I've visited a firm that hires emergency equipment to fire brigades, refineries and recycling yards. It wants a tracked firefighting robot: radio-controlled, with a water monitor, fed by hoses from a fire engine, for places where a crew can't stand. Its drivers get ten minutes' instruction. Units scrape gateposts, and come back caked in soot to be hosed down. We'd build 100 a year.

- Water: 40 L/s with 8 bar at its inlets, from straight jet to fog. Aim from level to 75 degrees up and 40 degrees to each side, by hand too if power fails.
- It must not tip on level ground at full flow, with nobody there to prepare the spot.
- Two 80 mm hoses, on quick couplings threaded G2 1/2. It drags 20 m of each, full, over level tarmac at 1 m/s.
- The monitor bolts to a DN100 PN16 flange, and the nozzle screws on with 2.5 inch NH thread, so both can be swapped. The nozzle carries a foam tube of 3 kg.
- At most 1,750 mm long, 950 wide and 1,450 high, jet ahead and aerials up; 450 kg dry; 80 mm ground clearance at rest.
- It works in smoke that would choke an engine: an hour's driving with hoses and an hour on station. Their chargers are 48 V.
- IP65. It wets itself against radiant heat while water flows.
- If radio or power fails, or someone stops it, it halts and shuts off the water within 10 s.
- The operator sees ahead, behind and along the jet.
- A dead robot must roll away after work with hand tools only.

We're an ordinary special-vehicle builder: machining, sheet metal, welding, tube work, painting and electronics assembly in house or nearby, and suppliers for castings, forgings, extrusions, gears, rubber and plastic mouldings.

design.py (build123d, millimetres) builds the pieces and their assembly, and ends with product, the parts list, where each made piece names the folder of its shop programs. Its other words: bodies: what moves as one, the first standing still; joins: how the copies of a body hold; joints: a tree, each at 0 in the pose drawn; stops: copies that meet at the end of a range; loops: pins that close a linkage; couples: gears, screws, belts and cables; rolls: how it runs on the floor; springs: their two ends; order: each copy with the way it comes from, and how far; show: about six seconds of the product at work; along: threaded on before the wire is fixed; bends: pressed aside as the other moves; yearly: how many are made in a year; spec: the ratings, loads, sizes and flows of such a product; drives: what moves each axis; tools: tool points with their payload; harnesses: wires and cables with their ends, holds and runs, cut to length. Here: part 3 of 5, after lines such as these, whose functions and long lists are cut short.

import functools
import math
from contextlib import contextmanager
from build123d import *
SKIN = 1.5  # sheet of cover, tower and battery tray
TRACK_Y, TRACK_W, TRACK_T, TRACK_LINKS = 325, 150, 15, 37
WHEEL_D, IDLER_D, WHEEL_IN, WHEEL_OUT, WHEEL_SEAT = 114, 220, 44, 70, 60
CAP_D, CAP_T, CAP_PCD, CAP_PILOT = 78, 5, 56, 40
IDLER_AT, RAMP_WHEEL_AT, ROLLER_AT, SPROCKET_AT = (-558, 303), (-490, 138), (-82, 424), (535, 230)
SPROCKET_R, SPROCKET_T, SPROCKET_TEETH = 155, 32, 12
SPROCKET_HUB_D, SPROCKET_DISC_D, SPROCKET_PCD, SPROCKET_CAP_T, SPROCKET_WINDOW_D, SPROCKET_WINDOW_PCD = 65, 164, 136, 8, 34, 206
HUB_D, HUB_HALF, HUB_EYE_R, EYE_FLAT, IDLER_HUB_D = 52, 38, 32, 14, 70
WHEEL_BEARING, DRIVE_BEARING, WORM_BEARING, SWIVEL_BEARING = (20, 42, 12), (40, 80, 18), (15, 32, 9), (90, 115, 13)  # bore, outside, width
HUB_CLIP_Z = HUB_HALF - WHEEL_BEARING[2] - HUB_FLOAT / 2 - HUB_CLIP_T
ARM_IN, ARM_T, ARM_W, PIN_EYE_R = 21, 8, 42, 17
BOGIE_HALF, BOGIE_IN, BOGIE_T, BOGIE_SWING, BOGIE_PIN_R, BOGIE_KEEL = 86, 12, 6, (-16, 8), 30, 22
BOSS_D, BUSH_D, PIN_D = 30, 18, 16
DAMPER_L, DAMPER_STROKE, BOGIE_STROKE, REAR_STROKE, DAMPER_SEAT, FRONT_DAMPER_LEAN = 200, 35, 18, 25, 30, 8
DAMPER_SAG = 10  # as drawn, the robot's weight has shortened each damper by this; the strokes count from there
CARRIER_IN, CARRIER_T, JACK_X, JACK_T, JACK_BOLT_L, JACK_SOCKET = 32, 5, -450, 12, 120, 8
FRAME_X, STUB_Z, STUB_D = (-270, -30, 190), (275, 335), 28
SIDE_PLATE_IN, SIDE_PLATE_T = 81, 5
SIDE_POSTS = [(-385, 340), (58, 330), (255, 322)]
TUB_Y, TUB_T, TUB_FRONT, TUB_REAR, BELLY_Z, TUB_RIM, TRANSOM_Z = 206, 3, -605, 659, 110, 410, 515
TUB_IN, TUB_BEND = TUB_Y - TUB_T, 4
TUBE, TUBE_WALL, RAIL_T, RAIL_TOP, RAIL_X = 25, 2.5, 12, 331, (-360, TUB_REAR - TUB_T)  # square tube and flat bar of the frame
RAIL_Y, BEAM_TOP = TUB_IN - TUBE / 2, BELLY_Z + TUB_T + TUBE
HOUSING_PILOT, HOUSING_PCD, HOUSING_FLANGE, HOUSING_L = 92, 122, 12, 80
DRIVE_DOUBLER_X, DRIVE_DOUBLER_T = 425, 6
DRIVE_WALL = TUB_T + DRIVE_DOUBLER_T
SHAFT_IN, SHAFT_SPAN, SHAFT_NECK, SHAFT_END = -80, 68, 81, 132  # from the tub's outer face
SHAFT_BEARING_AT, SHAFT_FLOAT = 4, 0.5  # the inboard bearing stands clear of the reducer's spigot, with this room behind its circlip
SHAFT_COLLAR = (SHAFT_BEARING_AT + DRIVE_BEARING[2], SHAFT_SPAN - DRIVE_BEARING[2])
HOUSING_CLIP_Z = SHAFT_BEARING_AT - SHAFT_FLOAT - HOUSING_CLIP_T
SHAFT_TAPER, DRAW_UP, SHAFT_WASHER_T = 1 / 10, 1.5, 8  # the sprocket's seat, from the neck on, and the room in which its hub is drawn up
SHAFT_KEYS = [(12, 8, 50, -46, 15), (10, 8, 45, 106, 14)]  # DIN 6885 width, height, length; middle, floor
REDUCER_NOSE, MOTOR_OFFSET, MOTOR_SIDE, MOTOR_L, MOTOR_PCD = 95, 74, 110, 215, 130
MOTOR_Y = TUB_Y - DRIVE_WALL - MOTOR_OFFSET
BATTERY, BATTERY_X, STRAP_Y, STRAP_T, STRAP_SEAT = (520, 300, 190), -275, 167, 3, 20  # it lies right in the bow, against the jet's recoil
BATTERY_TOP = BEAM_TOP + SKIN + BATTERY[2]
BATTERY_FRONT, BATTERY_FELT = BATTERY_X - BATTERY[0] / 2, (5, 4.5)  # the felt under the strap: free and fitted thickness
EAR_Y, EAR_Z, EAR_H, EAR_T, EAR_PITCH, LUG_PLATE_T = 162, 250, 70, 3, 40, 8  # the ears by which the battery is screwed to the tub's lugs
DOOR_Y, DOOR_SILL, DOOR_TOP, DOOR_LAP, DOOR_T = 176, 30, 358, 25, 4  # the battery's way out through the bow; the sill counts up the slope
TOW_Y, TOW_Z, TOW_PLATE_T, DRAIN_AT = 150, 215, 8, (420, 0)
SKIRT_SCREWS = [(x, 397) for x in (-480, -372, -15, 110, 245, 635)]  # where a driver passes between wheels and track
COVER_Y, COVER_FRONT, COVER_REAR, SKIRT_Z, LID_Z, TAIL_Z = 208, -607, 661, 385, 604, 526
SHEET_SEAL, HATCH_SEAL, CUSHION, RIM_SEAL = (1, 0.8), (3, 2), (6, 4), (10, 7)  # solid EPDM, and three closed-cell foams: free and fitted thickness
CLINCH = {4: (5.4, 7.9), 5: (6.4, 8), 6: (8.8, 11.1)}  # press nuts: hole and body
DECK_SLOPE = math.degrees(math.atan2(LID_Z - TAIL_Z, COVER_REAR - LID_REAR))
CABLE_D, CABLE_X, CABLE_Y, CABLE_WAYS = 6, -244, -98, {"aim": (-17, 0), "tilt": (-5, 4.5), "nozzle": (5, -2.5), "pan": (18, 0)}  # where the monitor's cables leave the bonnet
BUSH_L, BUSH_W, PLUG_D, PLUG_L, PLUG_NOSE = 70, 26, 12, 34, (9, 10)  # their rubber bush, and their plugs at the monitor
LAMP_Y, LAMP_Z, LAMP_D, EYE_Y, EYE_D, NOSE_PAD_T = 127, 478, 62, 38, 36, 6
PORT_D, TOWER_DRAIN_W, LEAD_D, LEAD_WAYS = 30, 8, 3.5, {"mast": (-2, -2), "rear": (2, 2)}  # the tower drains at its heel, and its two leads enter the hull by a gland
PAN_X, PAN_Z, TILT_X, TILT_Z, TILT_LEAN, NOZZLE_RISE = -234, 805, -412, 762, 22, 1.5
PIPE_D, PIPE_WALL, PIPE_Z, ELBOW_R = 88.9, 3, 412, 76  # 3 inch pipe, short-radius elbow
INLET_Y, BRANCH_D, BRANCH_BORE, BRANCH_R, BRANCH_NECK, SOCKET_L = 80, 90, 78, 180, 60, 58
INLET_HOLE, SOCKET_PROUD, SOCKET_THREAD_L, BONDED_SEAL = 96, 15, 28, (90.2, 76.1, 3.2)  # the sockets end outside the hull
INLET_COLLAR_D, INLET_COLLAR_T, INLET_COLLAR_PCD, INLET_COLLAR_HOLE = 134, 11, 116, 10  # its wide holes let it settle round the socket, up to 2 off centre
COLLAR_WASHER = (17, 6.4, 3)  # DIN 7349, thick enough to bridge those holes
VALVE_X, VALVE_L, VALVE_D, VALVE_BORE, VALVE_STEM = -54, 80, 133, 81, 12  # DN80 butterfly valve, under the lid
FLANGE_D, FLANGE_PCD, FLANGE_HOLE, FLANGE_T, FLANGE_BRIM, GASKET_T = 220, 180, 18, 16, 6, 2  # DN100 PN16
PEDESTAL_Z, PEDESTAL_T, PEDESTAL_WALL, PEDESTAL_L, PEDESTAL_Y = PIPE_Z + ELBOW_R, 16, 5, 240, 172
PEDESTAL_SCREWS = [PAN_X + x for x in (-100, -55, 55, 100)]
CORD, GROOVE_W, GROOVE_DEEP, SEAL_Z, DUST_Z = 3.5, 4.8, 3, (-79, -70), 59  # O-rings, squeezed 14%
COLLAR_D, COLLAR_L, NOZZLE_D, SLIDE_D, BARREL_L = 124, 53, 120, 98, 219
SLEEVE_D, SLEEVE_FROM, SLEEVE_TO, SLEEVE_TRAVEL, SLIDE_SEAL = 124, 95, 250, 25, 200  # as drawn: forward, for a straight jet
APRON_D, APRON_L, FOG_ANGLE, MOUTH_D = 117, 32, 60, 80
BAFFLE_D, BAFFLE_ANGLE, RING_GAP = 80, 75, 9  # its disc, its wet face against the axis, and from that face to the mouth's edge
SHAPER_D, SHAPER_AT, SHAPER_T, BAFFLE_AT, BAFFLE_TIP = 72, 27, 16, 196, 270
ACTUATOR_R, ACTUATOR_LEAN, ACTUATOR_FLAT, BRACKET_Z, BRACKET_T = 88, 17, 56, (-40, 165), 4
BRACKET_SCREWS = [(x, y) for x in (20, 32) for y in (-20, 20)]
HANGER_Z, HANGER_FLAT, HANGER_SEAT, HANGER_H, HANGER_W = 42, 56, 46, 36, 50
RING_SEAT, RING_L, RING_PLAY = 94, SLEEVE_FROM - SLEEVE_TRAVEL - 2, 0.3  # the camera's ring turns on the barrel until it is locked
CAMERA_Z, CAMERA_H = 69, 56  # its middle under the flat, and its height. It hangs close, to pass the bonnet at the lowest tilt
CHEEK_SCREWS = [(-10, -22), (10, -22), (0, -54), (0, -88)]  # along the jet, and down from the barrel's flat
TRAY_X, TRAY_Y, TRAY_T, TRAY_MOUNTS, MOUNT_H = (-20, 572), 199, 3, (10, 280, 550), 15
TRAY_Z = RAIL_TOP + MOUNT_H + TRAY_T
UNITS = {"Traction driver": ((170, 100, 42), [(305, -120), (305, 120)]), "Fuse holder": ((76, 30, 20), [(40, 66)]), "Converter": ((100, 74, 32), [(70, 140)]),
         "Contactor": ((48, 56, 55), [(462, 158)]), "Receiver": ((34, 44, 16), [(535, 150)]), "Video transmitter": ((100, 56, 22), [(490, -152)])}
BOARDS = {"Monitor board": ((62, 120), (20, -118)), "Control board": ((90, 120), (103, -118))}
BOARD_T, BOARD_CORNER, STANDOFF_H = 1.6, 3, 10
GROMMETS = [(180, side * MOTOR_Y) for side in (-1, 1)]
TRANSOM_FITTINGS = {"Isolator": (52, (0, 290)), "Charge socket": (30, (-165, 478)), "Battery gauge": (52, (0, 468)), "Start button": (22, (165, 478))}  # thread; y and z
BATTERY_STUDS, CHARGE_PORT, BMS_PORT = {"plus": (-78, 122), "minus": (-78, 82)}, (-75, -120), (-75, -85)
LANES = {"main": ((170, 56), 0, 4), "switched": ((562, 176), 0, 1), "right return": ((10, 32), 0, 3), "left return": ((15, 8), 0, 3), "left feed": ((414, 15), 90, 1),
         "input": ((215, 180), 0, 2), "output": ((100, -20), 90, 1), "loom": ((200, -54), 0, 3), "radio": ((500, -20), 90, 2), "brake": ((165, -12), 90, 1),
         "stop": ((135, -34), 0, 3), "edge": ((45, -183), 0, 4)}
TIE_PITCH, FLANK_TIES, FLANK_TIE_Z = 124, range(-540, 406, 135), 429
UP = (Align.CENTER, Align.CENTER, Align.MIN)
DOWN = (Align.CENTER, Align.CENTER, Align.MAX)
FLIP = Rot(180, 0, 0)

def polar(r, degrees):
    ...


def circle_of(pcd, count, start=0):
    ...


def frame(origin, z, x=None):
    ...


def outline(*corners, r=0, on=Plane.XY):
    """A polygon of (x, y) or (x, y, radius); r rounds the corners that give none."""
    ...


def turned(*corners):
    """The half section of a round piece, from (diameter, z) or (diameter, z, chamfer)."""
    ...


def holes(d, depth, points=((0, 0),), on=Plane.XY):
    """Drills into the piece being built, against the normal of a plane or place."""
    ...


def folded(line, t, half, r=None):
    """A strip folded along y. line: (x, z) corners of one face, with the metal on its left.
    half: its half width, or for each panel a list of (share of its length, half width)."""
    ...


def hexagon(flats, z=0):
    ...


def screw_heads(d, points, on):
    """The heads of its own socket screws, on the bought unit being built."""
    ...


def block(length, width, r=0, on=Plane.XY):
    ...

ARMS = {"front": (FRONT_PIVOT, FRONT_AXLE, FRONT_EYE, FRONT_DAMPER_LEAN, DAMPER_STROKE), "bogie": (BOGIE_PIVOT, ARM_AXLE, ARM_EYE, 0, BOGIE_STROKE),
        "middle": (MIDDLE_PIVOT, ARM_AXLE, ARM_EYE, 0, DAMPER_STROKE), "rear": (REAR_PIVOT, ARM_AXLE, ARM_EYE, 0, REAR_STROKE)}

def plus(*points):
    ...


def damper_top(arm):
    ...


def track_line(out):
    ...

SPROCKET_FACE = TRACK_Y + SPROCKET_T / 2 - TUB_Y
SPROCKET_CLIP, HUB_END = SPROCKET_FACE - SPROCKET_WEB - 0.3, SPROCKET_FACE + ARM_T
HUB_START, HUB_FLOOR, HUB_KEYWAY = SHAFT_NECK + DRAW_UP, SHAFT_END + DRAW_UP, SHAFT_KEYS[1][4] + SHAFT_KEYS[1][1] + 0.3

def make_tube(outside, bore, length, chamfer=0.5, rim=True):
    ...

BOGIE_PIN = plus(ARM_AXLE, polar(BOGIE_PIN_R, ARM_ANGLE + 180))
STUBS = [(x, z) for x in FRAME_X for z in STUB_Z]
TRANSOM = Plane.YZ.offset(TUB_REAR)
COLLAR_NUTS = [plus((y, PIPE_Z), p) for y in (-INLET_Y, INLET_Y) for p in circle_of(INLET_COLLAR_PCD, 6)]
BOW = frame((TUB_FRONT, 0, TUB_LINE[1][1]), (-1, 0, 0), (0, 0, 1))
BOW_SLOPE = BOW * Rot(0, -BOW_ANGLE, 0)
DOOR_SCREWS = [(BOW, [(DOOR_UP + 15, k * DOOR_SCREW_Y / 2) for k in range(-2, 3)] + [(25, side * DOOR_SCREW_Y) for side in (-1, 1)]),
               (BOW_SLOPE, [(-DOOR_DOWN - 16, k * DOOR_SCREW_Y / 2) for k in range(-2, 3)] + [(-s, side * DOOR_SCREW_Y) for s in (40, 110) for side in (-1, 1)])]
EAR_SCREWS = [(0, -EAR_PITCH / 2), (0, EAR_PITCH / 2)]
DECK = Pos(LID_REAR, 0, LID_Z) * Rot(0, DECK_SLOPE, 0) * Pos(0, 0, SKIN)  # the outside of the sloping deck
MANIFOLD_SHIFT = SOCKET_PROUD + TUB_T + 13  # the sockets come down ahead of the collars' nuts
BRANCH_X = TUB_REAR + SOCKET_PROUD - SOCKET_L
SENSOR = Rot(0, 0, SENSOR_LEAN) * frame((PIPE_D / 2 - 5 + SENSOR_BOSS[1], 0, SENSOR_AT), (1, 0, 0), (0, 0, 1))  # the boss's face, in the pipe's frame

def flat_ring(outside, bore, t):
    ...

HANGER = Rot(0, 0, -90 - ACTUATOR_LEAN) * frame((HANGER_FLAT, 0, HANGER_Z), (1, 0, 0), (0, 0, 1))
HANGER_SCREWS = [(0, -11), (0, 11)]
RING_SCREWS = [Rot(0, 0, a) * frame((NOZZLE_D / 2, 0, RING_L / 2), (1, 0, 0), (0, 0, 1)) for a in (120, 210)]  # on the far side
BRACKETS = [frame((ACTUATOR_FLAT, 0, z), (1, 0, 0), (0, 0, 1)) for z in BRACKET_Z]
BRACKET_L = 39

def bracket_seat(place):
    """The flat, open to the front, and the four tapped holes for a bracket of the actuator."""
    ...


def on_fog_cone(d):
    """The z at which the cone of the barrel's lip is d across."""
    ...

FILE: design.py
def camera_ring_blank():
    with BuildPart(mode=Mode.PRIVATE) as blank:
        revolve(turned((RING_SEAT, RING_PLAY, 0.5), (NOZZLE_D, RING_PLAY, 1.5), (NOZZLE_D, RING_L, 1), (RING_SEAT, RING_L, 0.8)), Axis.Z)
    return blank.part


def make_camera_ring():
    with BuildPart() as ring:  # shut in between collar and barrel; set plumb wherever the thread has tightened, and locked by two set screws
        add(camera_ring_blank())
        extrude(block(HANGER_SEAT, 70, on=HANGER), 10, mode=Mode.SUBTRACT)
        holes(6, 14, HANGER_SCREWS, HANGER)
        for screw in RING_SCREWS:
            holes(8, 16, on=screw)
    return ring.part


FOG_SLOTS, FOG_SLOT, FOG_SLOT_R = 8, (8, 18), 58  # count; width and length; where their round floors are centred


def make_pattern_sleeve():
    flare = (APRON_D - SLIDE_D) / 2 / math.tan(math.radians(FOG_ANGLE))
    with BuildPart() as sleeve:  # forward, its bore turns the water into a jet; drawn back, its flare lets the cone pass
        revolve(turned((APRON_D, SLEEVE_FROM, 0.5), (SLEEVE_D, SLEEVE_FROM, 1), (SLEEVE_D, SLEEVE_TO, 2), (APRON_D, SLEEVE_TO), (SLIDE_D, SLEEVE_TO - flare),
                       (SLIDE_D, SLEEVE_FROM + APRON_L, 2), (APRON_D, SLEEVE_FROM + APRON_L)), Axis.Z)
        with BuildSketch(Plane.XY.offset(SLEEVE_TO)), PolarLocations(FOG_SLOT_R + 5, FOG_SLOTS, 180 / FOG_SLOTS):
            SlotCenterToCenter(10, FOG_SLOT[0])
        extrude(amount=-FOG_SLOT[1], mode=Mode.SUBTRACT)
        bracket_seat(BRACKETS[1])
    return sleeve.part


def shaper_windows():
    with BuildSketch(mode=Mode.PRIVATE) as windows:
        Circle(32.5)
        Circle(10, mode=Mode.SUBTRACT)
        Rectangle(70, 3, mode=Mode.SUBTRACT)
        Rectangle(3, 70, mode=Mode.SUBTRACT)
        fillet(windows.vertices(), 5.5)
    return windows.sketch


def make_stream_shaper():
    with BuildPart() as shaper:  # its vanes carry the baffle's stem
        revolve(turned((0, 0), (SHAPER_D - 0.1, 0, 0.3), (SHAPER_D - 0.1, SHAPER_T, 0.5), (0, SHAPER_T)), Axis.Z)
        extrude(shaper_windows(), SHAPER_T, mode=Mode.SUBTRACT)
        holes(12, SHAPER_T, on=Plane.XY.offset(SHAPER_T))
    return shaper.part


def make_baffle_stem():
    length = BAFFLE_AT - SHAPER_AT - SHAPER_T
    with BuildPart() as stem:
        revolve(turned((0, -SHAPER_T), (12, -SHAPER_T, 1.2), (12, -3.5), (9.4, -3.5), (9.4, 0), (18, 0, 0.5), (18, length, 0.5), (0, length)), Axis.Z)
        holes(10, 24, on=Plane.XY.offset(length))
    return stem.part


def make_baffle():
    # The ring gap to the barrel's mouth and the ring between disc and sleeve meter the water together.
    slope = math.radians(BAFFLE_ANGLE)
    root, rim = (on_fog_cone(MOUTH_D) + RING_GAP / math.sin(slope) + (d - MOUTH_D) / 2 / math.tan(slope) for d in (18, BAFFLE_D))
    with BuildPart() as baffle:
        revolve(turned((10.5, BAFFLE_AT), (18, BAFFLE_AT), (18, root), (BAFFLE_D, rim), (BAFFLE_D, BARREL_L + 9, 1),
                       (54, BARREL_L + 9), (54, SLEEVE_TO + 3), (20, BAFFLE_TIP), (10.5, BAFFLE_TIP)), Axis.Z)
    return baffle.part


def make_nozzle_gasket():
    return flat_ring(77.5, 65, 3)  # squeezed to 2.5


def make_actuator_bracket():
    height = ACTUATOR_R - ACTUATOR_FLAT
    with BuildPart() as bracket:
        add(folded([(0, height + 14), (0, 0), (BRACKET_L, 0)], BRACKET_T, [[(0, 12), (0.6, 26), (1, 26)], [(0, 26), (1, 26)]], r=5))
        holes(10.5, BRACKET_T, [(0, height)], Plane.YZ.offset(BRACKET_T))
        holes(4.5, BRACKET_T, BRACKET_SCREWS, Plane.XY.offset(BRACKET_T))
    return bracket.part


ACTUATOR_L, ACTUATOR_MOTOR, ROD_BACK = 150, 42, 85
ACTUATOR_SOCKET = Pos(0, 50, 0) * FLIP
ROD_END = BRACKET_Z[1] - BRACKET_Z[0] - BRACKET_T


def make_actuator():
    with BuildPart() as actuator:  # z = 0 on its rear face; the motor lies at +y
        extrude(block(38, 44, 5), ACTUATOR_L)
        extrude(block(38, 82, 8, Pos(0, 19)), 30)
        with Locations((0, ACTUATOR_MOTOR, 30)):
            Cylinder(17.5, 110, align=UP)
        revolve(turned((0, -52), (6, -52, 0.5), (6, -15), (10, -15, 0.8), (10, 0), (0, 0)), Axis.Z)
        revolve(turned((0, ROD_BACK - SLEEVE_TRAVEL), (26, ROD_BACK - SLEEVE_TRAVEL), (26, ROD_BACK + 15), (20.1, ROD_BACK + 15), (20.1, ACTUATOR_L), (0, ACTUATOR_L)), Axis.Z, mode=Mode.SUBTRACT)
        holes(*PLUG_NOSE, on=ACTUATOR_SOCKET)
        extrude(block(4, 5, on=Pos(19, 10, 38)), ACTUATOR_L, mode=Mode.SUBTRACT)  # the slot for its end switches
        with BuildSketch(Plane.XY.offset(ACTUATOR_L - 6)):  # the seam of its front cap
            Rectangle(40, 46)
            RectangleRounded(37, 43, 4.5, mode=Mode.SUBTRACT)
        extrude(amount=0.8, mode=Mode.SUBTRACT)
    return actuator.part


def make_actuator_rod():
    with BuildPart() as rod:
        revolve(turned((0, ROD_BACK), (25.9, ROD_BACK), (25.9, ROD_BACK + 15), (20, ROD_BACK + 15), (20, ROD_END - 20, 1), (10, ROD_END - 20), (10, ROD_END + 16, 0.8), (0, ROD_END + 16)), Axis.Z)
    return rod.part


def make_override_knob():
    with BuildPart() as knob:
        revolve(turned((6, 0), (17, 0, 1), (17, 26), (48, 30, 2), (48, 46, 4), (0, 46), (0, 12), (6, 12)), Axis.Z)
        holes(14, 22, circle_of(56, 7), Plane.XY.offset(46))
    return knob.part


def make_camera_block():
    with BuildPart() as hanger:  # z = 0 on the camera ring's flat
        extrude(block(42, HANGER_W, 3), HANGER_H)
        holes(6.6, HANGER_H, HANGER_SCREWS, Plane.XY.offset(HANGER_H))
        for side in (-1, 1):
            for x, down in CHEEK_SCREWS[:2]:
                holes(6, 14, on=frame((x, side * HANGER_W / 2, -down), (0, side, 0)))
    return hanger.part


def make_camera_cheek():
    half = [(11, -CAMERA_Z - CAMERA_H / 2), (11, -72), (24, -50), (24, -42), (20, -36), (20, -10)]
    with BuildPart() as cheek:
        extrude(outline(*half, *[(-x, y) for x, y in half[::-1]], r=3), 3)
        holes(6.6, 3, CHEEK_SCREWS, Plane.XY.offset(3))
    return cheek.part


CAMERA_SOCKET = frame((-60, 0, CAMERA_Z - 16), (-1, 0, 0))
CAMERA_SEATS = [frame((x, side * HANGER_W / 2, -down), (0, side, 0)) for side in (-1, 1) for x, down in CHEEK_SCREWS[2:]]


def make_aiming_camera():
    with BuildPart() as camera:  # in the frame of the camera block
        extrude(block(HANGER_W, CAMERA_H, 3, frame((-60, 0, CAMERA_Z), (1, 0, 0), (0, 1, 0))), 86)
        extrude(block(HANGER_W + 6, CAMERA_H + 2, 4, frame((26, 0, CAMERA_Z - 1), (1, 0, 0), (0, 1, 0))), 8)
        holes(34, 4, on=frame((34, 0, CAMERA_Z), (1, 0, 0)))
        screw_heads(3, [(y, z) for y in (-22, 22) for z in (-23, 23)], frame((34, 0, CAMERA_Z - 1), (1, 0, 0), (0, 1, 0)))
        holes(*PLUG_NOSE, on=CAMERA_SOCKET)
        for seat in CAMERA_SEATS:
            holes(6, 11, on=seat)
    return camera.part


# ---- Electrics

def unit_screws(name):
    length, width, _ = UNITS[name][0]
    return [(x * (length / 2 + 6), y) for x in (-1, 1) for y in ((10 - width / 2, width / 2 - 10) if width >= 100 else (0,))]


def board_screws(name):
    length, width = BOARDS[name][0]
    return [(x * (length / 2 - 5), y * (width / 2 - 5)) for x in (-1, 1) for y in (-1, 1)]


TRAY_NUTS = [plus(at, screw) for name, (_, places) in UNITS.items() for at in places for screw in unit_screws(name)]
STANDOFFS = [plus(at, screw) for name, (_, at) in BOARDS.items() for screw in board_screws(name)]
BRIDGES = {f"{name} {k + 1}": Pos(*first) * Rot(0, 0, heading) * Pos(k * TIE_PITCH, 0) for name, (first, heading, count) in LANES.items() for k in range(count)}
TRAY_SCREWS = [(x, side * RAIL_Y) for x in TRAY_MOUNTS for side in (-1, 1)]


def make_electrics_tray():
    top = Plane.XY.offset(TRAY_T)
    with BuildPart() as tray:
        extrude(block(TRAY_X[1] - TRAY_X[0], 2 * TRAY_Y, 8, Pos(sum(TRAY_X) / 2, 0)), TRAY_T)
        holes(4.5, TRAY_T, TRAY_SCREWS, top)
        holes(5.4, TRAY_T, TRAY_NUTS, top)
        holes(3, TRAY_T, STANDOFFS, top)
        holes(40, TRAY_T, GROMMETS, top)
        holes(20, TRAY_T, [(x, side * TRAY_Y) for x, _ in SKIRT_SCREWS for side in (-1, 1)], top)  # to pass the tub's nuts
        with BuildSketch(), Locations(*BRIDGES.values()), GridLocations(0, 9, 1, 2):
            SlotOverall(8, 3.5)
        extrude(amount=TRAY_T, mode=Mode.SUBTRACT)
    return tray.part


def board(name):
    with BuildPart() as laminate:
        extrude(block(*BOARDS[name][0], BOARD_CORNER), BOARD_T)
        holes(3.2, BOARD_T, board_screws(name), Plane.XY.offset(BOARD_T))
    return laminate.part


def make_control_board():
    return board("Control board")


def make_monitor_board():
    return board("Monitor board")


# unit: thread of its studs, and where they stand on its top
STUDS = {"Traction driver": (6, {"U": (-70, -26), "V": (-70, 0), "W": (-70, 26), "plus": (70, 22), "minus": (70, -22)}),
         "Fuse holder": (8, {"in": (-25, 0), "out": (25, 0)}), "Contactor": (8, {"in": (10, 14), "out": (-10, -14)})}
# unit: where its JST XH sockets stand on its top, and their pins
SOCKETS = {"Traction driver": {"hall": (-35, 0, 5), "bus": (-10, 0, 3)}, "Contactor": {"coil": (14, -18, 2)}, "Receiver": {"bus": (-9, 0, 4)},
           "Video transmitter": {name: (-42 + 12 * k, 0, pins) for k, (name, pins) in enumerate((("power", 4), ("left", 3), ("right", 3), ("aim", 3), ("mast", 3), ("rear", 3)))}}
AERIAL_PORTS = {"Receiver": {"Control whip": (8, 12), "Spare whip": (8, -12)}, "Video transmitter": {"Video whip": (40, -10)}}
SOCKET_H, STUD_H, LUG_T = 7, 12, 1.5


def make_unit(name):
    """A bought unit in its case, with feet, studs and sockets."""
    length, width, height = UNITS[name][0]
    thread, studs = STUDS.get(name, (0, {}))
    with BuildPart() as unit:
        extrude(block(length + 22, width, 3), 3)
        extrude(block(length, width, 3), height)
        holes(4.5, 3, unit_screws(name), Plane.XY.offset(3))
        for x, y in studs.values():
            with Locations((x, y, height)):
                Cylinder(thread / 2, STUD_H, align=UP)
        for x, y, pins in SOCKETS.get(name, {}).values():
            extrude(block(6, 2.5 * pins + 2.5, on=Pos(x, y, height)), SOCKET_H)
        for x, y in AERIAL_PORTS.get(name, {}).values():
            with Locations((x, y, height)):
                Cylinder(3.1, SOCKET_H, align=UP)
    return unit.part


def make_battery():
    with BuildPart() as battery:
        extrude(block(*BATTERY[:2], 8), BATTERY[2])
        fillet(battery.edges().group_by(Axis.Z)[-1] + battery.edges().group_by(Axis.Z)[0], 4)
        front = frame((-BATTERY[0] / 2, 0, EAR_Z - BEAM_TOP - SKIN), (-1, 0, 0), (0, 1, 0))
        extrude(block(2 * EAR_Y + 18, EAR_H, 5, front), EAR_T)
        holes(10, EAR_T, [(side * EAR_Y, z) for side in (-1, 1) for _, z in EAR_SCREWS], front * Pos(0, 0, EAR_T))
        extrude(outline((-60, 0), (-60, 40, 12), (60, 40, 12), (60, 0), (52, 0), (52, 32, 4), (-52, 32, 4), (-52, 0), on=front * Rot(90, 0, 0)), 8, both=True)  # its handle
        with Locations(*[(x - BATTERY_X, y, BATTERY[2]) for x, y in BATTERY_STUDS.values()]):
            Cylinder(11, STUD_H, align=UP)
            Cylinder(4, 2 * STUD_H, align=UP)
        for (x, y), size in ((CHARGE_PORT, (12, 23)), (BMS_PORT, (6, 10))):
            extrude(block(*size, on=Pos(x - BATTERY_X, y, BATTERY[2])), SOCKET_H)
    return battery.part


def panel_fitting(thread, behind, *head):
    """A bought unit that goes through a panel from outside. head: corners of its outline, from the panel outward."""
    with BuildPart() as fitting:
        revolve(turned((0, -behind), (thread, -behind, 0.8), (thread, 0), *head), Axis.Z)
    return fitting.part


LAMP_L, EYE_L, SWITCH_L, WHIP_BASE_L = 45, 36, 34, 18
ISOLATOR_STUDS = {"in": Pos(0, 15, -SWITCH_L) * FLIP, "out": Pos(0, -15, -SWITCH_L) * FLIP}


def make_headlamp():
    return panel_fitting(LAMP_D, LAMP_L, (LAMP_D + 9, 0), (LAMP_D + 9, 6, 1), (LAMP_D - 2, 6), (LAMP_D - 4, 2), (0, 4))


def make_nose_camera():
    return panel_fitting(EYE_D, EYE_L, (EYE_D + 9, 0), (EYE_D + 9, 6, 1), (26, 6), (24, 3), (0, 3))


def make_rear_camera():
    return panel_fitting(22, 14, (30, 0), (30, 14), (42, 14, 3), (42, 40, 6), (20, 40), (18, 37), (0, 37))


def make_isolator():
    with BuildPart() as switch:
        add(panel_fitting(52, SWITCH_L, (64, 0), (64, 6, 2), (44, 6), (44, 14), (0, 14)))
        extrude(block(44, 12, 4, Plane.XY.offset(14)), 14)
        with Locations(*ISOLATOR_STUDS.values()):
            Cylinder(4, STUD_H, align=UP)
    return switch.part


def make_charge_socket():
    return panel_fitting(30, SWITCH_L, (40, 0), (40, 4), (34, 4), (34, 12), (38, 12), (38, 30, 2), (0, 30))


def make_battery_gauge():
    return panel_fitting(52, SWITCH_L, (58, 0), (58, 5, 1.5), (48, 5), (48, 3), (0, 3))


def make_start_button():
    return panel_fitting(22, SWITCH_L, (26, 0), (26, 3, 1), (17, 3), (17, 5), (0, 5))


def make_stop_button():
    return panel_fitting(22, SWITCH_L, (29.5, 0), (29.5, 6, 1), (18.2, 6), (18.2, 2), (20, 2), (20, -5), (0, -5))


def make_stop_button_head():
    with BuildPart() as head:
        revolve(turned((0, -1), (19.8, -1), (19.8, 2), (18, 2), (18, 10.5), (46, 10.5), (46, 16), (39, 19), (35, 30), (26, 36), (0, 38)), Axis.Z)
    return head.part


WHIP_KNUCKLE = Rot(0, -DECK_SLOPE, 0) * Pos(0, 0, 24)  # set so that the whip stands plumb


def make_whip_base():
    with BuildPart() as base:
        add(panel_fitting(16, WHIP_BASE_L, (26, 0), (26, 6, 0.5), (0, 6)))
        add(WHIP_KNUCKLE * panel_fitting(23, 20, (12, 0), (12, 10, 0.8), (0, 10)))
    return base.part


def whip(*rod):
    with BuildPart() as aerial:
        revolve(turned((0, 11), (12, 11), (12, 0), (18, 0), (18, 20, 2), *rod), Axis.Z)
    return aerial.part


WHIP_COILS, COIL_L = {"Control whip": [335], "Spare whip": [], "Video whip": [190, 445]}, 44


def coil_seat(z):
    return [(3, z - 12), (13, z - 9), (13, z), (8, z), (8, z + COIL_L), (13, z + COIL_L), (13, z + COIL_L + 9)]


def make_control_whip():
    return whip((10, 20), (10, 60), (4.5, 66), *coil_seat(WHIP_COILS["Control whip"][0]), (6, 395), (6, 705, 1), (0, 705))


def make_spare_whip():
    return whip((9, 20), (9, 36), (2, 40), (2, 272), (0, 272))


def make_video_whip():
    low, high = WHIP_COILS["Video whip"]
    return whip((10, 20), (9, 76), (3, 82), *coil_seat(low), (3, low + COIL_L + 12), *coil_seat(high), (0, high + COIL_L + 13))


def make_loading_coil():
    return flat_ring(13, 8, COIL_L)


def make_port_plug():
    with BuildPart() as plug:  # closed and unslit; it presses 0.3 into the port's edge, and pinches the sheet between head and lip
        revolve(turned((0, -1), (25, -1), (25, -6), (29, -6), (33.5, -SKIN - 0.8), (33.5, 0.1 - SKIN), (PORT_D + 0.6, 0.1 - SKIN), (PORT_D + 0.6, -0.1), (36, -0.1), (35, 1.5), (0, 1.5)), Axis.Z)
    return plug.part


def make_breather():
    with BuildPart() as membrane:
        extrude(block(76, 86, 6), 0.5)
    return membrane.part


GLAND_H, GLAND_WAYS = 26, dict(zip(("pan", "aim", "tilt", "nozzle"), circle_of(13, 4, 45)))


def make_deck_gland():
    with BuildPart() as gland:
        add(panel_fitting(32, 10, (30, 0), (30, 8), (36, 8), (36, GLAND_H, 4), (0, GLAND_H)))
        extrude(hexagon(36), 6)
        holes(CABLE_D, GLAND_H + 10, GLAND_WAYS.values(), Plane.XY.offset(GLAND_H))
    return gland.part


def make_tower_gland():
    with BuildPart() as gland:
        add(panel_fitting(20, 8, (20, 0), (20, 7), (24, 7), (24, 20, 3), (0, 20)))
        extrude(hexagon(24), 5)
        holes(LEAD_D, 28, LEAD_WAYS.values(), Plane.XY.offset(20))
    return gland.part


def make_panel_nut(thread):
    return make_nut(thread, thread + 4 + 2 * (thread > 40), 4)


def make_grommet():
    with BuildPart() as grommet:
        revolve(turned((33, -3, 1), (39, -3), (44, -0.8), (44, 0), (40, 0), (40, TRAY_T), (47, TRAY_T), (47, TRAY_T + 3, 1), (33, TRAY_T + 3, 1)), Axis.Z)
    return grommet.part


def make_rubber_mount():
    return panel_fitting(4, 10, (15, 0), (15, MOUNT_H), (4, MOUNT_H), (4, MOUNT_H - 6), (0, MOUNT_H - 6))


def make_standoff():
    with BuildPart() as standoff:
        extrude(hexagon(5.5), STANDOFF_H)
        Cylinder(1.5, 6, align=DOWN)
        holes(3, 7, on=Plane.XY.offset(STANDOFF_H))
    return standoff.part


def make_clinch_nut(d):
    shank, body = CLINCH[d]
    with BuildPart() as nut:
        revolve(turned((d, -0.9), (shank, -0.9), (shank, 0), (body, 0), (body, 2), (d, 2)), Axis.Z)
    return nut.part


BLIND_DEPTH = 9


def make_blind_nut(d):
    shank, body = CLINCH[d]
    with BuildPart() as nut:  # closed, so that no water follows the screw into the hull
        revolve(turned((d, -0.9), (shank, -0.9), (shank, 0), (body, 0), (body, 3), (d + 1.6, 3), (d + 1.6, BLIND_DEPTH + 1.5, 0.5), (0, BLIND_DEPTH + 1.5), (0, BLIND_DEPTH), (d, BLIND_DEPTH)), Axis.Z)
    return nut.part


def make_skirt_spacer():
    with BuildPart() as spacer:  # its bevel leads the skirt past
        revolve(turned((6.4, 0), (16, 0), (16, COVER_Y - TUB_Y, 1.7), (6.4, COVER_Y - TUB_Y)), Axis.Z)
    return spacer.part


def make_tie_mount():
    with BuildPart() as mount:
        extrude(block(19, 19, 2), 1.5)
        extrude(block(9, 6), 5)
        extrude(block(5.5, 6, on=Plane.XY.offset(1.5)), 2, mode=Mode.SUBTRACT)
    return mount.part


def make_grease_nipple():
    with BuildPart() as nipple:
        add(panel_fitting(6, 5.5, (5, 0), (5, 6), (6.5, 8), (4.5, 10.5), (0, 10.5)))
        extrude(hexagon(7), 3)
    return nipple.part


def make_sprinkler():
    with BuildPart() as sprinkler:  # its slit throws a flat fan outward, 15 degrees up
        add(panel_fitting(12, 9, (14, 0), (14, 18, 2.5), (0, 18)))
        extrude(hexagon(16), 7)
        with Locations(Pos(0, 0, 11) * Rot(0, 15, 0)):
            Box(1.2, 16, 12, align=UP, mode=Mode.SUBTRACT)
    return sprinkler.part


# ---- Standard parts

CAP_HEAD = {3: (5.5, 2.5), 4: (7, 3), 5: (8.5, 4), 6: (10, 5), 8: (13, 6), 10: (16, 8), 12: (18, 10)}  # head, key
BUTTON_HEAD = {4: (7.6, 2.2, 2.5), 5: (9.5, 2.75, 3), 6: (10.5, 3.3, 4), 10: (17.5, 5.5, 6)}  # head, height, key
HEXAGON = {6: (10, 4, 5.2), 8: (13, 5.3, 6.8), 10: (16, 6.4, 8.4), 12: (18, 7.5, 10.8), 16: (24, 10, 14.8)}  # flats, head, nut


def make_cap_screw(d, length):
    head, key = CAP_HEAD[d]
    with BuildPart() as screw:
        revolve(turned((0, -length), (d, -length, 0.1 * d), (d, 0), (head, 0), (head, d, 0.1 * d), (0, d)), Axis.Z)
        extrude(hexagon(key, d), -0.55 * d, mode=Mode.SUBTRACT)
    return screw.part


def make_button_screw(d, length):
    head, height, key = BUTTON_HEAD[d]
    with BuildPart() as screw:
        revolve(turned((0, -length), (d, -length, 0.1 * d), (d, 0), (head, 0), (0.9 * head, 0.45 * height), (0.45 * head, height), (0, height)), Axis.Z)
        extrude(hexagon(key, height), -0.6 * height, mode=Mode.SUBTRACT)
    return screw.part


def make_set_screw(d, length):
    with BuildPart() as screw:
        revolve(turned((0, -length), (d, -length, 0.1 * d), (d, 0), (0, 0)), Axis.Z)
        extrude(hexagon(d / 2), -d / 2, mode=Mode.SUBTRACT)
    return screw.part


def make_bolt(d, length):
    with BuildPart() as bolt:
        revolve(turned((0, -length), (d, -length, 0.6), (d, 0), (0, 0)), Axis.Z)
        extrude(hexagon(HEXAGON[d][0]), HEXAGON[d][1])
    return bolt.part


def make_nut(d, flats=None, height=None):
    with BuildPart() as nut:
        extrude(hexagon(flats or HEXAGON[d][0]), height or HEXAGON[d][2])
        Cylinder(d / 2, 4 * d, mode=Mode.SUBTRACT)
    return nut.part


def make_lock_nut():
    with BuildPart() as nut:
        add(make_nut(10))
        revolve(turned((10, 8.4), (15, 8.4), (12.8, 11.4), (10, 11.4)), Axis.Z)
    return nut.part


def make_inner_ring(bore, outside, width):
    return flat_ring(bore + 0.32 * (outside - bore), bore, width)


def make_outer_ring(bore, outside, width):
    with BuildPart() as ring:  # with its balls and seals
        inside, lip = bore + 0.32 * (outside - bore) + 0.1, outside - 0.3 * (outside - bore)
        revolve(turned((inside, 0.3), (lip, 0.3), (lip, 0), (outside, 0), (outside, width), (lip, width), (lip, width - 0.3), (inside, width - 0.3)), Axis.Z)
    return ring.part


def make_pivot_bush():
    with BuildPart() as bush:
        revolve(turned((PIN_D, -11), (BUSH_D, -11, 0.3), (BUSH_D, 0), (24, 0), (24, 1), (PIN_D, 1)), Axis.Z)
    return bush.part


def make_shaft_seal(bore, outside, width):
    with BuildPart() as seal:
        revolve(turned((bore, 0), (outside, 0, 0.5), (outside, width, 0.5), (outside - 3, width), (outside - 3, 2), (bore + 4.5, 2), (bore + 4.5, width - 0.5), (bore + 3, width - 0.5), (bore, width - 2), (bore + 2.5, 1.5), (bore, 0.7)), Axis.Z)
    return seal.part


def make_o_ring(bore):
    with BuildPart() as ring:
        Torus((bore + CORD) / 2, CORD / 2)
    return ring.part


def make_key(width, height, length):
    with BuildPart() as key:
        with BuildSketch():
            SlotOverall(length, width)
        extrude(amount=height)
    return key.part


def make_circlip(groove, width, t):
    with BuildPart() as clip:
        with BuildSketch():
            with Locations((0, 0.15 * width)):
                Circle(groove / 2 + 0.85 * width)
            Circle(groove / 2, mode=Mode.SUBTRACT)
            Rectangle(1.2 * width, groove, align=(Align.CENTER, Align.MAX), mode=Mode.SUBTRACT)
        extrude(amount=t)
    return clip.part


def make_bore_circlip(groove, width, t):
    with BuildPart() as clip:
        with BuildSketch():
            Circle(groove / 2)
            with Locations((0, -0.15 * width)):
                Circle(groove / 2 - 0.85 * width, mode=Mode.SUBTRACT)
            Rectangle(3 * width, groove, align=(Align.CENTER, Align.MAX), mode=Mode.SUBTRACT)
        extrude(amount=t)
    return clip.part


def make_spring_pin(d, length):
    with BuildPart() as pin:
        add(make_tube(d, 0.6 * d, length, 0.06 * d))
        Box(0.12 * d, d, length, align=(Align.CENTER, Align.MAX, Align.CENTER), mode=Mode.SUBTRACT)
    return pin.part


def make_rivet():
    with BuildPart() as rivet:
        revolve(turned((0, -4), (4.6, -4, 0.8), (4.6, -1 - SKIN), (3.2, -1 - SKIN), (3.2, 0), (6.7, 0), (6.7, 0.45), (3, 1.3), (0, 1.3)), Axis.Z)
    return rivet.part


# ---- How it goes together. Each copy is placed, given to its body and joined at its step of the order.
# Medium thread locker goes on every screw and plain nut but the electric terminals; liquid gasket under bearing housings, inlet collars, swivel flanges,
# gear plates, gear cases, wheel caps, tow eyes and rivets; thread sealant on the sprinklers. These are not listed as joins
# Worm and spur meshes are packed with synthetic worm gear grease; all O-rings and the pattern sleeve's slide get silicone grease.

PLACES, BODIES, JOINS, STEPS = {}, {"hull": []}, [], [[]]
JOINTS, STOPS, LOOPS, COUPLES, SPRINGS, BENDS, DRIVES = [], [], [], [], [], [], []
X, Y, Z = Vector(1, 0, 0), Vector(0, 1, 0), Vector(0, 0, 1)


def xyz(vector):
    return [round(v, 4) + 0 for v in Vector(vector)]


def point(place, *local):
    return xyz((place * Pos(*local or (0, 0, 0))).position)


def way(place, local=Z):
    return (place * Pos(local)).position - place.position


def copy(piece, place, body="hull", **joins):
    PLACES.setdefault(piece, []).append(place)
    name = f"{piece}-{len(PLACES[piece])}"
    BODIES.setdefault(body, []).append(name)
    JOINS.extend([name, other, kind] for kind, others in joins.items() for other in ([others] if isinstance(others, str) else others))
    return name


def step(names, *moves, **words):
    """moves: from the place outward."""
    if len(moves) == 1:
        words |= {"from": xyz(moves[0].normalized()), "travel": round(moves[0].length)}
    elif moves:
        words["path"] = [xyz(move) for move in moves]
    STEPS[-1].append({"put": names, **words})


def fit(piece, place, move, body="hull", **joins):
    """One copy in a step of its own. move: a vector, or a distance along the copy's own z."""
    name = copy(piece, place, body, **joins)
    step([name], move if isinstance(move, Vector) else way(place) * move)
    return name


def fit_all(piece, place, points, move, body="hull", **joins):
    names = [copy(piece, place * Pos(*p), body, **joins) for p in points]
    step(names, way(place) * move)
    return names


@contextmanager
def group(name, *moves, **words):
    """What is built aside, and then goes in as one."""
    STEPS.append([])
    yield
    steps = STEPS.pop()
    STEPS[-1].append({"group": name, "steps": steps})
    step(["@" + name], *moves, **words)


def joint(name, kind, on, place, axis=None, **words):
    JOINTS.append({"name": name, "type": kind, "on": on, "moves": name, "at": point(place), "axis": xyz(axis or way(place)), **words})


def bearing(kind, place, move, fixed, turning, seat, shaft):
    rings = [copy(f"{kind} bearing outer", place, fixed, press=seat), copy(f"{kind} bearing inner", place, turning, press=shaft)]
    step(rings, way(place) * move)
    return rings


def coming(piece):
    """The name of the next copy of a piece."""
    return f"{piece}-{len(PLACES.get(piece, ())) + 1}"


def upright(y):
    """The frame of a plate in side view, whose z points to the left."""
    return Pos(0, y, 0) * Rot(90, 0, 0)


def ear_frame(side):
    return frame((BATTERY_FRONT, side * EAR_Y, EAR_Z), -X, Y * side)


def build_tub():
    belly = fit("Belly", Pos(), 10)
    clinch(TRANSOM.location, COLLAR_NUTS, belly, TUB_T, "Blind nut M6")
    for face, screws in DOOR_SCREWS:
        clinch(face, screws, belly, TUB_T)
    walls = [fit("Tub side", upright(y), Y * side * 30, weld=belly) for side, y in ((-1, -TUB_IN), (1, TUB_Y))]
    eyes = [frame((TUB_REAR, y, TOW_Z), X, Z) for y in (-TOW_Y, TOW_Y)]
    plates = [fit("Tow plate", eye * Pos(0, 0, -TUB_T) * FLIP, 30, weld=[belly, wall]) for eye, wall in zip(eyes, walls)]
    beams = [fit("Floor beam", Pos(x, 0, BEAM_TOP) * Rot(0, 0, 90), 420, weld=[belly, *walls]) for x in FRAME_X]
    for side, wall, plate in zip((-1, 1), walls, plates):
        posts = [fit("Frame post", frame((x + TUBE / 2, side * RAIL_Y, 0), X, Z), Z * 400, weld=[wall, beam]) for x, beam in zip(FRAME_X, beams)]
        doubler = fit("Drive doubler", upright(side * TUB_IN + (side < 0) * DRIVE_DOUBLER_T), Z * 420, weld=[wall, belly, plate])
        fit("Frame rail", Pos(0, side * RAIL_Y, RAIL_TOP), 220, weld=[wall, belly, doubler, *posts])
        step([copy("Carrier stub", frame((x, side * TUB_Y, z), Y * side), weld=wall) for x, z in STUBS], Y * side * 20)
        step([copy("Blind nut M6", frame((x, side * TUB_IN, z), -Y * side), press=wall) for x, z in SKIRT_SCREWS], -Y * side * 10)
        fit("Battery lug", ear_frame(side) * Pos(0, 0, -LUG_PLATE_T), Z * 300, weld=wall)
    fit("Battery tray", Pos(BATTERY_X, 0, BEAM_TOP), 400, weld=[belly, *beams[:2]])
    fit_all("Strap seat", Pos(FRAME_X[1], 0, BEAM_TOP + RAIL_T) * Rot(0, 0, 90), [(-STRAP_Y, 0), (STRAP_Y, 0)], 400, weld=beams[1])
    for eye in eyes:
        fit("Tow eye", eye, 40)
        fit("Nut M16", eye * Pos(0, 0, -TUB_T - TOW_PLATE_T) * FLIP, 30)


SPROCKET_TURN = math.degrees(math.atan2(*tuple(track_line(0) @ 0 - Vector(SPROCKET_AT))[1::-1]))


def drive_frame(side):
    """z out along the drive shaft, 0 on the tub's outer face, x toward a gap between the sprocket's teeth."""
    x, z = polar(1, SPROCKET_TURN)
    return frame((SPROCKET_AT[0], side * TUB_Y, SPROCKET_AT[1]), Y * side, (x, 0, z))


def motor_frame(side):
    return frame((SPROCKET_AT[0] - REDUCER_NOSE, side * MOTOR_Y, SPROCKET_AT[1]), -X, Z)


def key_place(key):
    return frame((key[4], 0, key[3]), X, Z)

def build_drive(name, side):
    out, turning, rotor, shaft_at, motor_at = Y * side, f"{name} track", f"{name} motor", drive_frame(side), motor_frame(side)
    wall = frame(shaft_at.position, out, X)
    with group(f"{name} gearmotor", -out * 40, -X * 10, Z * 400):
        reducer = [copy("Reducer case", wall * Pos(0, 0, -DRIVE_WALL)), copy("Reducer output", shaft_at * Pos(0, 0, -DRIVE_WALL), turning), copy("Reducer input", motor_at, rotor)]
        step(reducer, Z * 10)
        motor = [copy("Drive motor", motor_at), copy("Drive rotor", motor_at, rotor), copy("Drive brake", motor_at * Pos(0, 0, MOTOR_L))]
        step(motor, -X * 60)
        fit_all("Cap screw M8x25", motor_at * Pos(0, 0, 12), circle_of(MOTOR_PCD, 4, 45), 280)
    with group(f"{name} final drive", out * 170):
        housing = fit("Bearing housing", wall, 10)
        fit("Drive seal", wall * Pos(0, 0, SHAFT_SPAN + 9.5) * FLIP, 100, press=housing)
        with group(f"{name} drive shaft", -out * 160):
            shaft = fit("Drive shaft", shaft_at, 10, turning)
            bearing("Drive", wall * Pos(0, 0, SHAFT_BEARING_AT), -110, "hull", turning, housing, shaft)
            bearing("Drive", wall * Pos(0, 0, SHAFT_COLLAR[1]), 100, "hull", turning, housing, shaft)
        fit("Circlip 80", wall * Pos(0, 0, HOUSING_CLIP_Z), -110, snap=housing)
        for key in SHAFT_KEYS:
            fit("Key {}x{}x{}".format(*key), shaft_at * key_place(key), 70, turning)
    fit_all("Cap screw M10x40", wall * Pos(0, 0, HOUSING_FLANGE), circle_of(HOUSING_PCD, 6), 180)
    with group(f"{name} sprocket", out * 70):
        hub = fit("Sprocket hub", shaft_at, 10, turning)
        fit("Sprocket disc", shaft_at * Pos(0, 0, SPROCKET_FACE), 20, turning, weld=hub)  # from outside, in the hub's chamfer, and dressed flush
        fit("Sprocket", shaft_at * Pos(0, 0, SPROCKET_FACE - SPROCKET_T), -60, turning)
        fit("Circlip 65", shaft_at * Pos(0, 0, SPROCKET_CLIP - 2.5), -45, turning, snap=hub)
    fit("Shaft washer", shaft_at * Pos(0, 0, HUB_FLOOR), 15, turning)
    fit("Bolt M12x25", shaft_at * Pos(0, 0, HUB_FLOOR + SHAFT_WASHER_T), 35, turning)
    fit("Sprocket cap", shaft_at * Pos(0, 0, HUB_END), 15, turning)
    fit_all("Sprocket screw", shaft_at * Pos(0, 0, HUB_END + SPROCKET_CAP_T), circle_of(SPROCKET_PCD, 4), 40, turning)
    joint(turning, "hinge", "hull", shaft_at * Pos(0, 0, TRACK_Y - TUB_Y), -Y)
    joint(rotor, "hinge", "hull", motor_at)
    COUPLES.append({"follows": rotor, "drive": turning, "ratio": 40 * side, "between": [reducer[2], reducer[1]], "unit": True})
    # 6.4 N m x 40 x 0.85 = 217 N m; 2820 rpm / 40 on 12 teeth of 85 pitch = 1.2 m/s
    DRIVES.append({"joint": turning, "by": motor[:2], "rated": 210, "peak": 420, "speed": 423, "brake": True})


def build_axle(name, on, place, hub):
    width = WHEEL_BEARING[2]
    for end in (place, place * FLIP):
        fit("Circlip 42", end * Pos(0, 0, HUB_CLIP_Z), 30, on, snap=hub)
    axle = fit("Axle", place, 120, name)
    for end in (place, place * FLIP):  # the nuts clamp the inner rings alone; each outer ring takes the side load one way
        bearing("Wheel", end * Pos(0, 0, HUB_HALF - width), 50, on, name, [], axle)
    joint(name, "hinge", on, place)


def build_wheels(name, place, turn=0, piece="Road wheel"):
    for end in (place * Rot(0, 0, turn), place * FLIP):
        fit(piece, end, 50, name)
        fit("Axle nut", end * Pos(0, 0, WHEEL_SEAT), 25, name)
        if piece == "Road wheel":
            fit("Wheel cap", end * Pos(0, 0, WHEEL_OUT), 15, name)
            fit_all("Button screw M4x12", end * Pos(0, 0, WHEEL_OUT + CAP_T), circle_of(CAP_PCD, 4), 20, name)


def build_link(name, place, plate, inside, t, boss, hubs):
    """Two plates, MAG welded to a bushed boss and to the hubs of their wheels. hubs: wheel's name and place."""
    plates = [fit(plate, place * Pos(0, 0, -inside - t), 10, name)]
    tubes = [fit(boss, place, 80, name, weld=plates)] + [fit("Wheel hub", at, 90, name, weld=plates) for at in hubs.values()]
    plates.append(fit(plate, place * Pos(0, 0, inside), 40, name, weld=tubes))
    for end in (place, place * FLIP):
        fit("Pivot bush", end * Pos(0, 0, (CARRIER_IN if boss == "Arm boss" else ARM_IN) - 1.3), 40, name, press=tubes[0])
    for (wheel, at), hub in zip(hubs.items(), tubes[1:]):
        build_axle(wheel, name, at, hub)
    return plates


def bolt_through(place, half, body):
    """place: in the middle of the stack, with z toward the head."""
    fit("Large washer M10", place * Pos(0, 0, half), 55, body)
    bolt, nut = ("Bolt M10x90", "Lock nut M10") if half > CARRIER_IN else ("Bolt M10x70", "Metal lock nut M10")  # the short ones pass the wheels' backs by 5.5
    fit(bolt, place * Pos(0, 0, half + 2.5), 140, body)
    fit(nut, place * FLIP * Pos(0, 0, half), 55, body)


def arm_swing(arm):
    """Degrees through which the arm drops until its damper is at full length, and rises until it is shut."""
    pivot, _, eye, _, stroke = ARMS[arm]
    a, b = math.hypot(*eye), math.dist(pivot, damper_top(arm))
    angle = lambda c: math.degrees(math.acos((a * a + b * b - c * c) / (2 * a * b)))
    return [round(angle(DAMPER_L) - angle(DAMPER_L - s), 2) for s in (-DAMPER_SAG, stroke)]


def build_arm(side_name, side, arm, wheels):
    pivot, axle, eye, lean, stroke = ARMS[arm]
    name, unit, outward = f"{side_name} {arm} arm", upright(side * TRACK_Y), FLIP if side > 0 else Pos()
    at = unit * Pos(*pivot)
    end, low, top = at * Pos(*axle), at * Pos(*eye), unit * Pos(*damper_top(arm))
    joint(name, "hinge", "hull", at, range=arm_swing(arm))
    with group(name, -Z * 400 if arm != "front" else Vector(110, 0, -400)):
        if arm == "bogie":
            bogie = f"{side_name} bogie"
            hubs = {f"{side_name} bogie wheel {k + 1}": end * Pos(x, 0) for k, x in enumerate((-BOGIE_HALF, BOGIE_HALF))}
            plates = build_link(name, at, "Bogie arm plate", ARM_IN, ARM_T, "Arm boss", {})
            joint(bogie, "hinge", name, end, range=list(BOGIE_SWING), after={name: 8})
            with group(bogie, -Z * 90):
                cheeks = build_link(bogie, end, "Bogie plate", BOGIE_IN, BOGIE_T, "Bogie boss", hubs)
                fit("Short pin", end, 100, name)
            bolt_through(end * outward, ARM_IN + ARM_T, name)
            pin = fit("Spring pin 8x55", at * Pos(*BOGIE_PIN), 110, name, press=plates)
            STOPS.extend({"joint": bogie, "at": angle, "between": [cheeks[0], pin]} for angle in BOGIE_SWING)
        else:
            hubs = {f"{side_name} {arm} wheel": end}
            build_link(name, at, "Front arm plate" if arm == "front" else "Arm plate", ARM_IN, ARM_T, "Arm boss", hubs)
        fit("Long pin", at, 110)
        kind, damper, rod = f"{arm.capitalize()} damper" if arm in ("bogie", "rear") else "Damper", f"{side_name} {arm} damper", f"{side_name} {arm} damper rod"
        strut = Pos(low.position) * Rot(0, lean, 0)
        with group(damper, way(strut) * 140):
            parts = [copy(f"{kind} body", strut, damper), copy(f"{kind} rod", strut, rod), copy(f"{kind} spring", strut * Pos(0, 0, DAMPER_SEAT), damper)]
            step(parts, Z * 10)
            fit("Short pin", low, 60, name)
            fit("Long pin", top, 70)
        bolt_through(low * outward, ARM_IN + ARM_T, name)
    for place in (at, top):
        bolt_through(place * outward, CARRIER_IN + CARRIER_T, "hull")
    joint(damper, "hinge", "hull", top)
    joint(rod, "slide", damper, strut, range=[-DAMPER_SAG, stroke])
    LOOPS.append({"between": [rod, name], "at": point(low), "axis": xyz(Y)})
    STOPS.extend({"joint": name, "at": angle, "between": parts[:2]} for angle in arm_swing(arm))
    SPRINGS.append({"copy": parts[2], "from": [rod, point(strut, 0, 0, DAMPER_SEAT)], "to": [damper, point(strut, 0, 0, DAMPER_L - DAMPER_SEAT)]})
    wheels.update(hubs)


def build_track_unit(name, side):
    unit, out, outward = upright(side * TRACK_Y), Y * side, FLIP if side > 0 else Pos()
    face = CARRIER_IN + CARRIER_T
    wheels = {f"{name} roller": unit * Pos(*ROLLER_AT), f"{name} ramp wheel": unit * Pos(*RAMP_WHEEL_AT)}
    idler, jack = unit * Pos(*IDLER_AT), frame((JACK_X, side * TRACK_Y, IDLER_AT[1]), X, Z)
    with group(f"{name} carrier", out * 150):
        plates = [fit("Carrier plate", unit * Pos(0, 0, -face), 10)]
        ties = fit_all("Carrier spacer", unit, STUBS, 20, weld=plates) + [fit("Jack plate", jack, -Y * 80, weld=plates)]
        hubs = [fit("Wheel hub", at, 90, weld=plates) for at in wheels.values()]
        plates.append(fit("Carrier plate", unit * Pos(0, 0, CARRIER_IN), 20, weld=ties + hubs))
        step([copy("Side post", unit * Pos(*p) * outward * Pos(0, 0, face), weld=plates[side < 0]) for p in SIDE_POSTS], out * 20)
        for (wheel, at), hub in zip(wheels.items(), hubs):
            build_axle(wheel, "hull", at, hub)
        with group(f"{name} idler", -X * 200):
            build_axle(f"{name} idler", "hull", idler, fit("Idler hub", idler, 10))
        with group(f"{name} tensioner", X * 100, Z * 180):
            fit("Tension bolt", jack * Pos(0, 0, IDLER_AT[0] + IDLER_HUB_D / 2 - JACK_SOCKET + JACK_BOLT_L - JACK_X), 10)
            fit("Nut M12", jack * Pos(0, 0, JACK_T), -110)
        for arm in reversed(ARMS):
            build_arm(name, side, arm, wheels)
        build_wheels(f"{name} idler", idler, piece="Idler wheel")
        for (wheel, at), turn in zip(wheels.items(), (0, 60, 70, 0, 13, 0, 20)):
            build_wheels(wheel, at, turn)
    step([copy("Cap screw M12x100", unit * Pos(*p) * outward * Pos(0, 0, face)) for p in STUBS], out * 150)


GROUND_WHEELS = ("front wheel", "bogie wheel 1", "bogie wheel 2", "middle wheel", "rear wheel")


def rims(body):
    return [name for name in BODIES[body] if name.startswith(("Road wheel", "Idler wheel"))]


def build_track(name, side):
    with group(f"{name} belt", in_place="wound"):  # the endless track is levered over the wheels with the idler drawn back
        track = copy("Track", upright(side * TRACK_Y), overmould=fit("Track carcass", upright(side * TRACK_Y), 10))
        step([track], in_place="poured")
    fit("Side plate", upright(side * (TRACK_Y + SIDE_PLATE_IN) + (side > 0) * SIDE_PLATE_T), Y * side * 20)
    step([copy("Side plate screw", frame((x, side * (TRACK_Y + SIDE_PLATE_IN + SIDE_PLATE_T), z), Y * side)) for x, z in SIDE_POSTS], Y * side * 25)
    number = 1 + (side > 0)
    for k, wheel in enumerate(("idler", "roller", "ramp wheel", *GROUND_WHEELS)):
        COUPLES.append({"follows": f"{name} {wheel}", "drive": f"{name} track", "between": [rims(f"{name} {wheel}")[k % 2], f"Sprocket-{number}"], "belt": track})
    BENDS.extend([track, rim] for wheel in GROUND_WHEELS for rim in rims(f"{name} {wheel}"))  # a wheel that drops into a hollow takes the rubber with it


def fit_in_panel(piece, place, thread, t=SKIN, *rest):
    """A bought fitting from outside, and its nut from inside. rest: other copies of the same unit."""
    name = copy(piece, place)
    step([name, *rest], way(place) * 60)
    fit(f"Panel nut M{thread}", place * Pos(0, 0, -t) * FLIP, 55)
    return name


def clinch(face, points, sheet, t=SKIN, nut="Blind nut M5"):
    # Press nuts, from the back of a sheet. They hold because the sheet flows into their undercut, not by interference
    fit_all(nut, face * Pos(0, 0, -t) * FLIP, [(x, -y) for x, y in points], 10, press=sheet)


def transom_frame(name):
    return frame((TUB_REAR, *TRANSOM_FITTINGS[name][1]), X, Z)


TRAY = Pos(0, 0, TRAY_Z)
# Stuck-on mounts for cable ties, each with its x along the cable
TRANSOM_MOUNTS = {f"transom {k + 1}": frame((TUB_REAR - TUB_T, y, 498), -X, Y) for k, y in enumerate((-72, 72))}
FLANK_MOUNTS = {f"flank {k + 1}": frame((x, -COVER_Y, FLANK_TIE_Z), Y, X) for k, x in enumerate(FLANK_TIES)}
NOSE_MOUNTS = {f"nose {k + 1}": frame((COVER_FRONT, y, FLANK_TIE_Z), X, Y) for k, y in enumerate((25, -115))}
DECK_MOUNTS = {f"deck {k + 1}": DECK * Pos(262, y, -SKIN) * Rot(0, 0, -20) * FLIP for k, y in enumerate((-72, -46))}


def stick(mounts, sheet):
    names = [copy("Tie mount", place, glue=sheet) for place in mounts.values()]
    step(names, way(PLACES["Tie mount"][-1]) * 20, Z * (100 if sheet == "Belly-1" else -220))


def on_unit(unit, number, x, y, z=0):
    (_, _, height), places = UNITS[unit]
    return *plus(places[number - 1], (x, y)), TRAY_Z + height + z


def tighten_lugs():
    """A nut on each stud, over its one or two cable lugs."""
    for unit, (thread, studs) in STUDS.items():
        for number in range(1, len(UNITS[unit][1]) + 1):
            lugs = {key: 1 + (unit == "Contactor" or (key, number) == ("minus", 2)) for key in studs}
            fit_all(f"Nut M{thread}", Pos(), [on_unit(unit, number, *studs[key], count * LUG_T) for key, count in lugs.items()], 160)
    fit_all("Nut M8", Pos(0, 0, BATTERY_TOP + STUD_H), [(*at, count * LUG_T) for count, at in enumerate(BATTERY_STUDS.values(), 1)], 180)
    step([copy("Nut M8", transom_frame("Isolator") * stud * Pos(0, 0, LUG_T)) for stud in ISOLATOR_STUDS.values()], -X * 20, Z * 240)


def build_electrics():
    x = FRAME_X[1]
    with group("battery strap", Z * 400):
        strap = fit("Battery strap", Pos(x, 0, BEAM_TOP + RAIL_T) * Rot(0, 0, 90), 10)
        fit("Battery pad", Pos(x, 0, BATTERY_TOP + BATTERY_FELT[1] - BATTERY_FELT[0]), X * 40, glue=strap)
    fit_all("Cap screw M6x12", Pos(x, 0, BEAM_TOP + RAIL_T + STRAP_T), [(0, -STRAP_Y), (0, STRAP_Y)], 400)
    # The battery slides in through the bow, with its tail under the strap. To change it, its leads are taken off under the lid.
    fit("Battery", Pos(BATTERY_X, 0, BEAM_TOP + SKIN), -X * 730)
    step([copy("Cap screw M8x12", ear_frame(side) * Pos(*p, EAR_T)) for side in (-1, 1) for p in EAR_SCREWS], -X * 220)
    off = way(BOW) + way(BOW_SLOPE)
    fit("Door gasket", Pos(), off * 15)
    for face, screws in DOOR_SCREWS:
        fit_all("Hatch spacer", face, screws, 20)
    fit("Battery door", Pos(), off * 15)
    for face, screws in DOOR_SCREWS:
        fit_all("Door screw", face * Pos(0, 0, HATCH_SEAL[1] + DOOR_T), screws, 25)
    for name, (thread, _) in TRANSOM_FITTINGS.items():
        fit_in_panel(name, transom_frame(name), thread, TUB_T)
    stick(TRANSOM_MOUNTS, "Belly-1")
    fit_in_panel("Drain valve", Pos(*DRAIN_AT, BELLY_Z + TUB_T), 16, TUB_T)
    fit_all("Rubber mount", Pos(0, 0, RAIL_TOP), TRAY_SCREWS, 220)
    with group("electrics tray", Z * 200):
        tray = fit("Electrics tray", TRAY * Pos(0, 0, -TRAY_T), 10)
        clinch(TRAY, TRAY_NUTS, tray, TRAY_T, "Clinch nut M4")
        fit_all("Grommet", TRAY * Pos(0, 0, -TRAY_T), GROMMETS, 15, snap=tray)
        for name, (_, places) in UNITS.items():
            fit_all(name, TRAY, places, 80)
        fit_all("Cap screw M4x10", TRAY * Pos(0, 0, 3), TRAY_NUTS, 90)
        fit_all("Standoff", TRAY, STANDOFFS, 90)
        for name, (_, at) in BOARDS.items():
            fit(name, TRAY * Pos(*at, STANDOFF_H), 70)
        fit_all("Cap screw M3x6", TRAY * Pos(0, 0, STANDOFF_H + BOARD_T), STANDOFFS, 70)
    fit_all("Cap screw M4x8", TRAY, TRAY_SCREWS, 200)
    tighten_lugs()


VALVE, MAIN_PIPE = Pos(VALVE_X, 0, PIPE_Z), frame((VALVE_X + VALVE_L / 2, 0, PIPE_Z), X, Z)


def build_manifold():
    flange_at, branch_at = Pos(PAN_X, 0, PEDESTAL_Z), Pos(BRANCH_X, 0, PIPE_Z) * Rot(0, 0, 180)
    inlets = [frame((BRANCH_X, y, PIPE_Z), X, Z) for y in (-INLET_Y, INLET_Y)]
    with group("pedestal", Z * 200):
        pedestal = fit("Pedestal", Pos(PAN_X, 0, RAIL_TOP) * Rot(0, 0, 90), 10)
        fit("Pedestal plate", flange_at * Pos(0, 0, -PEDESTAL_T), 20, weld=pedestal)
    fit_all("Cap screw M8x16", Pos(0, 0, RAIL_TOP + PEDESTAL_WALL), [(x, side * RAIL_Y) for x in PEDESTAL_SCREWS for side in (-1, 1)], 200)
    with group("manifold", -X * MANIFOLD_SHIFT, Z * 200):  # TIG welded, and tested at 12 bar
        flange = fit("Manifold flange", flange_at, 10)
        elbow = fit("Manifold elbow", frame(flange_at.position, -Y, -Z), -Z * 20, weld=flange)
        stub = fit("Valve pipe", frame((PAN_X + ELBOW_R, 0, PIPE_Z), X, Z), 60, weld=elbow)
        valve = [copy("Valve body", VALVE, weld=stub), copy("Valve disc", VALVE, "valve")]
        step(valve, X * 60)
        pipe = fit("Main pipe", MAIN_PIPE, 100, weld=valve[0])
        fit("Sensor boss", MAIN_PIPE * SENSOR, 30, weld=pipe)
        branch = fit("Inlet branch", branch_at, X * 20, weld=pipe)
        for inlet in inlets:
            fit("Inlet socket", inlet, 20, weld=branch)
        fit("Pressure sensor", MAIN_PIPE * SENSOR, 30)
    for inlet in inlets:
        wall = frame((TUB_REAR, inlet.position.Y, PIPE_Z), X, Y)
        with group(coming("Inlet collar").lower(), X * 30):
            fit("Inlet collar", wall, 10)
            fit("Inlet seal", wall * Pos(0, 0, INLET_COLLAR_T / 2), 20)
        fit_all("Heavy washer M6", wall * Pos(0, 0, INLET_COLLAR_T), circle_of(INLET_COLLAR_PCD, 6), 20)
        fit_all("Collar screw", wall * Pos(0, 0, INLET_COLLAR_T + COLLAR_WASHER[2]), circle_of(INLET_COLLAR_PCD, 6), 40)
        fit("Bonded seal", inlet * Pos(0, 0, SOCKET_L), 100)
        fit("Hose coupling", inlet * Pos(0, 0, SOCKET_L + BONDED_SEAL[2]), 100)
    fit("Well seal", flange_at * Pos(0, 0, FLANGE_BRIM - 1), 40)
    fit("Flange gasket", flange_at * Pos(0, 0, FLANGE_T - 0.25), 30)
    joint("valve", "hinge", "hull", VALVE, range=[0, 90])
    DRIVES.append({"joint": "valve", "by": valve, "rated": 20, "peak": 20, "speed": 18})
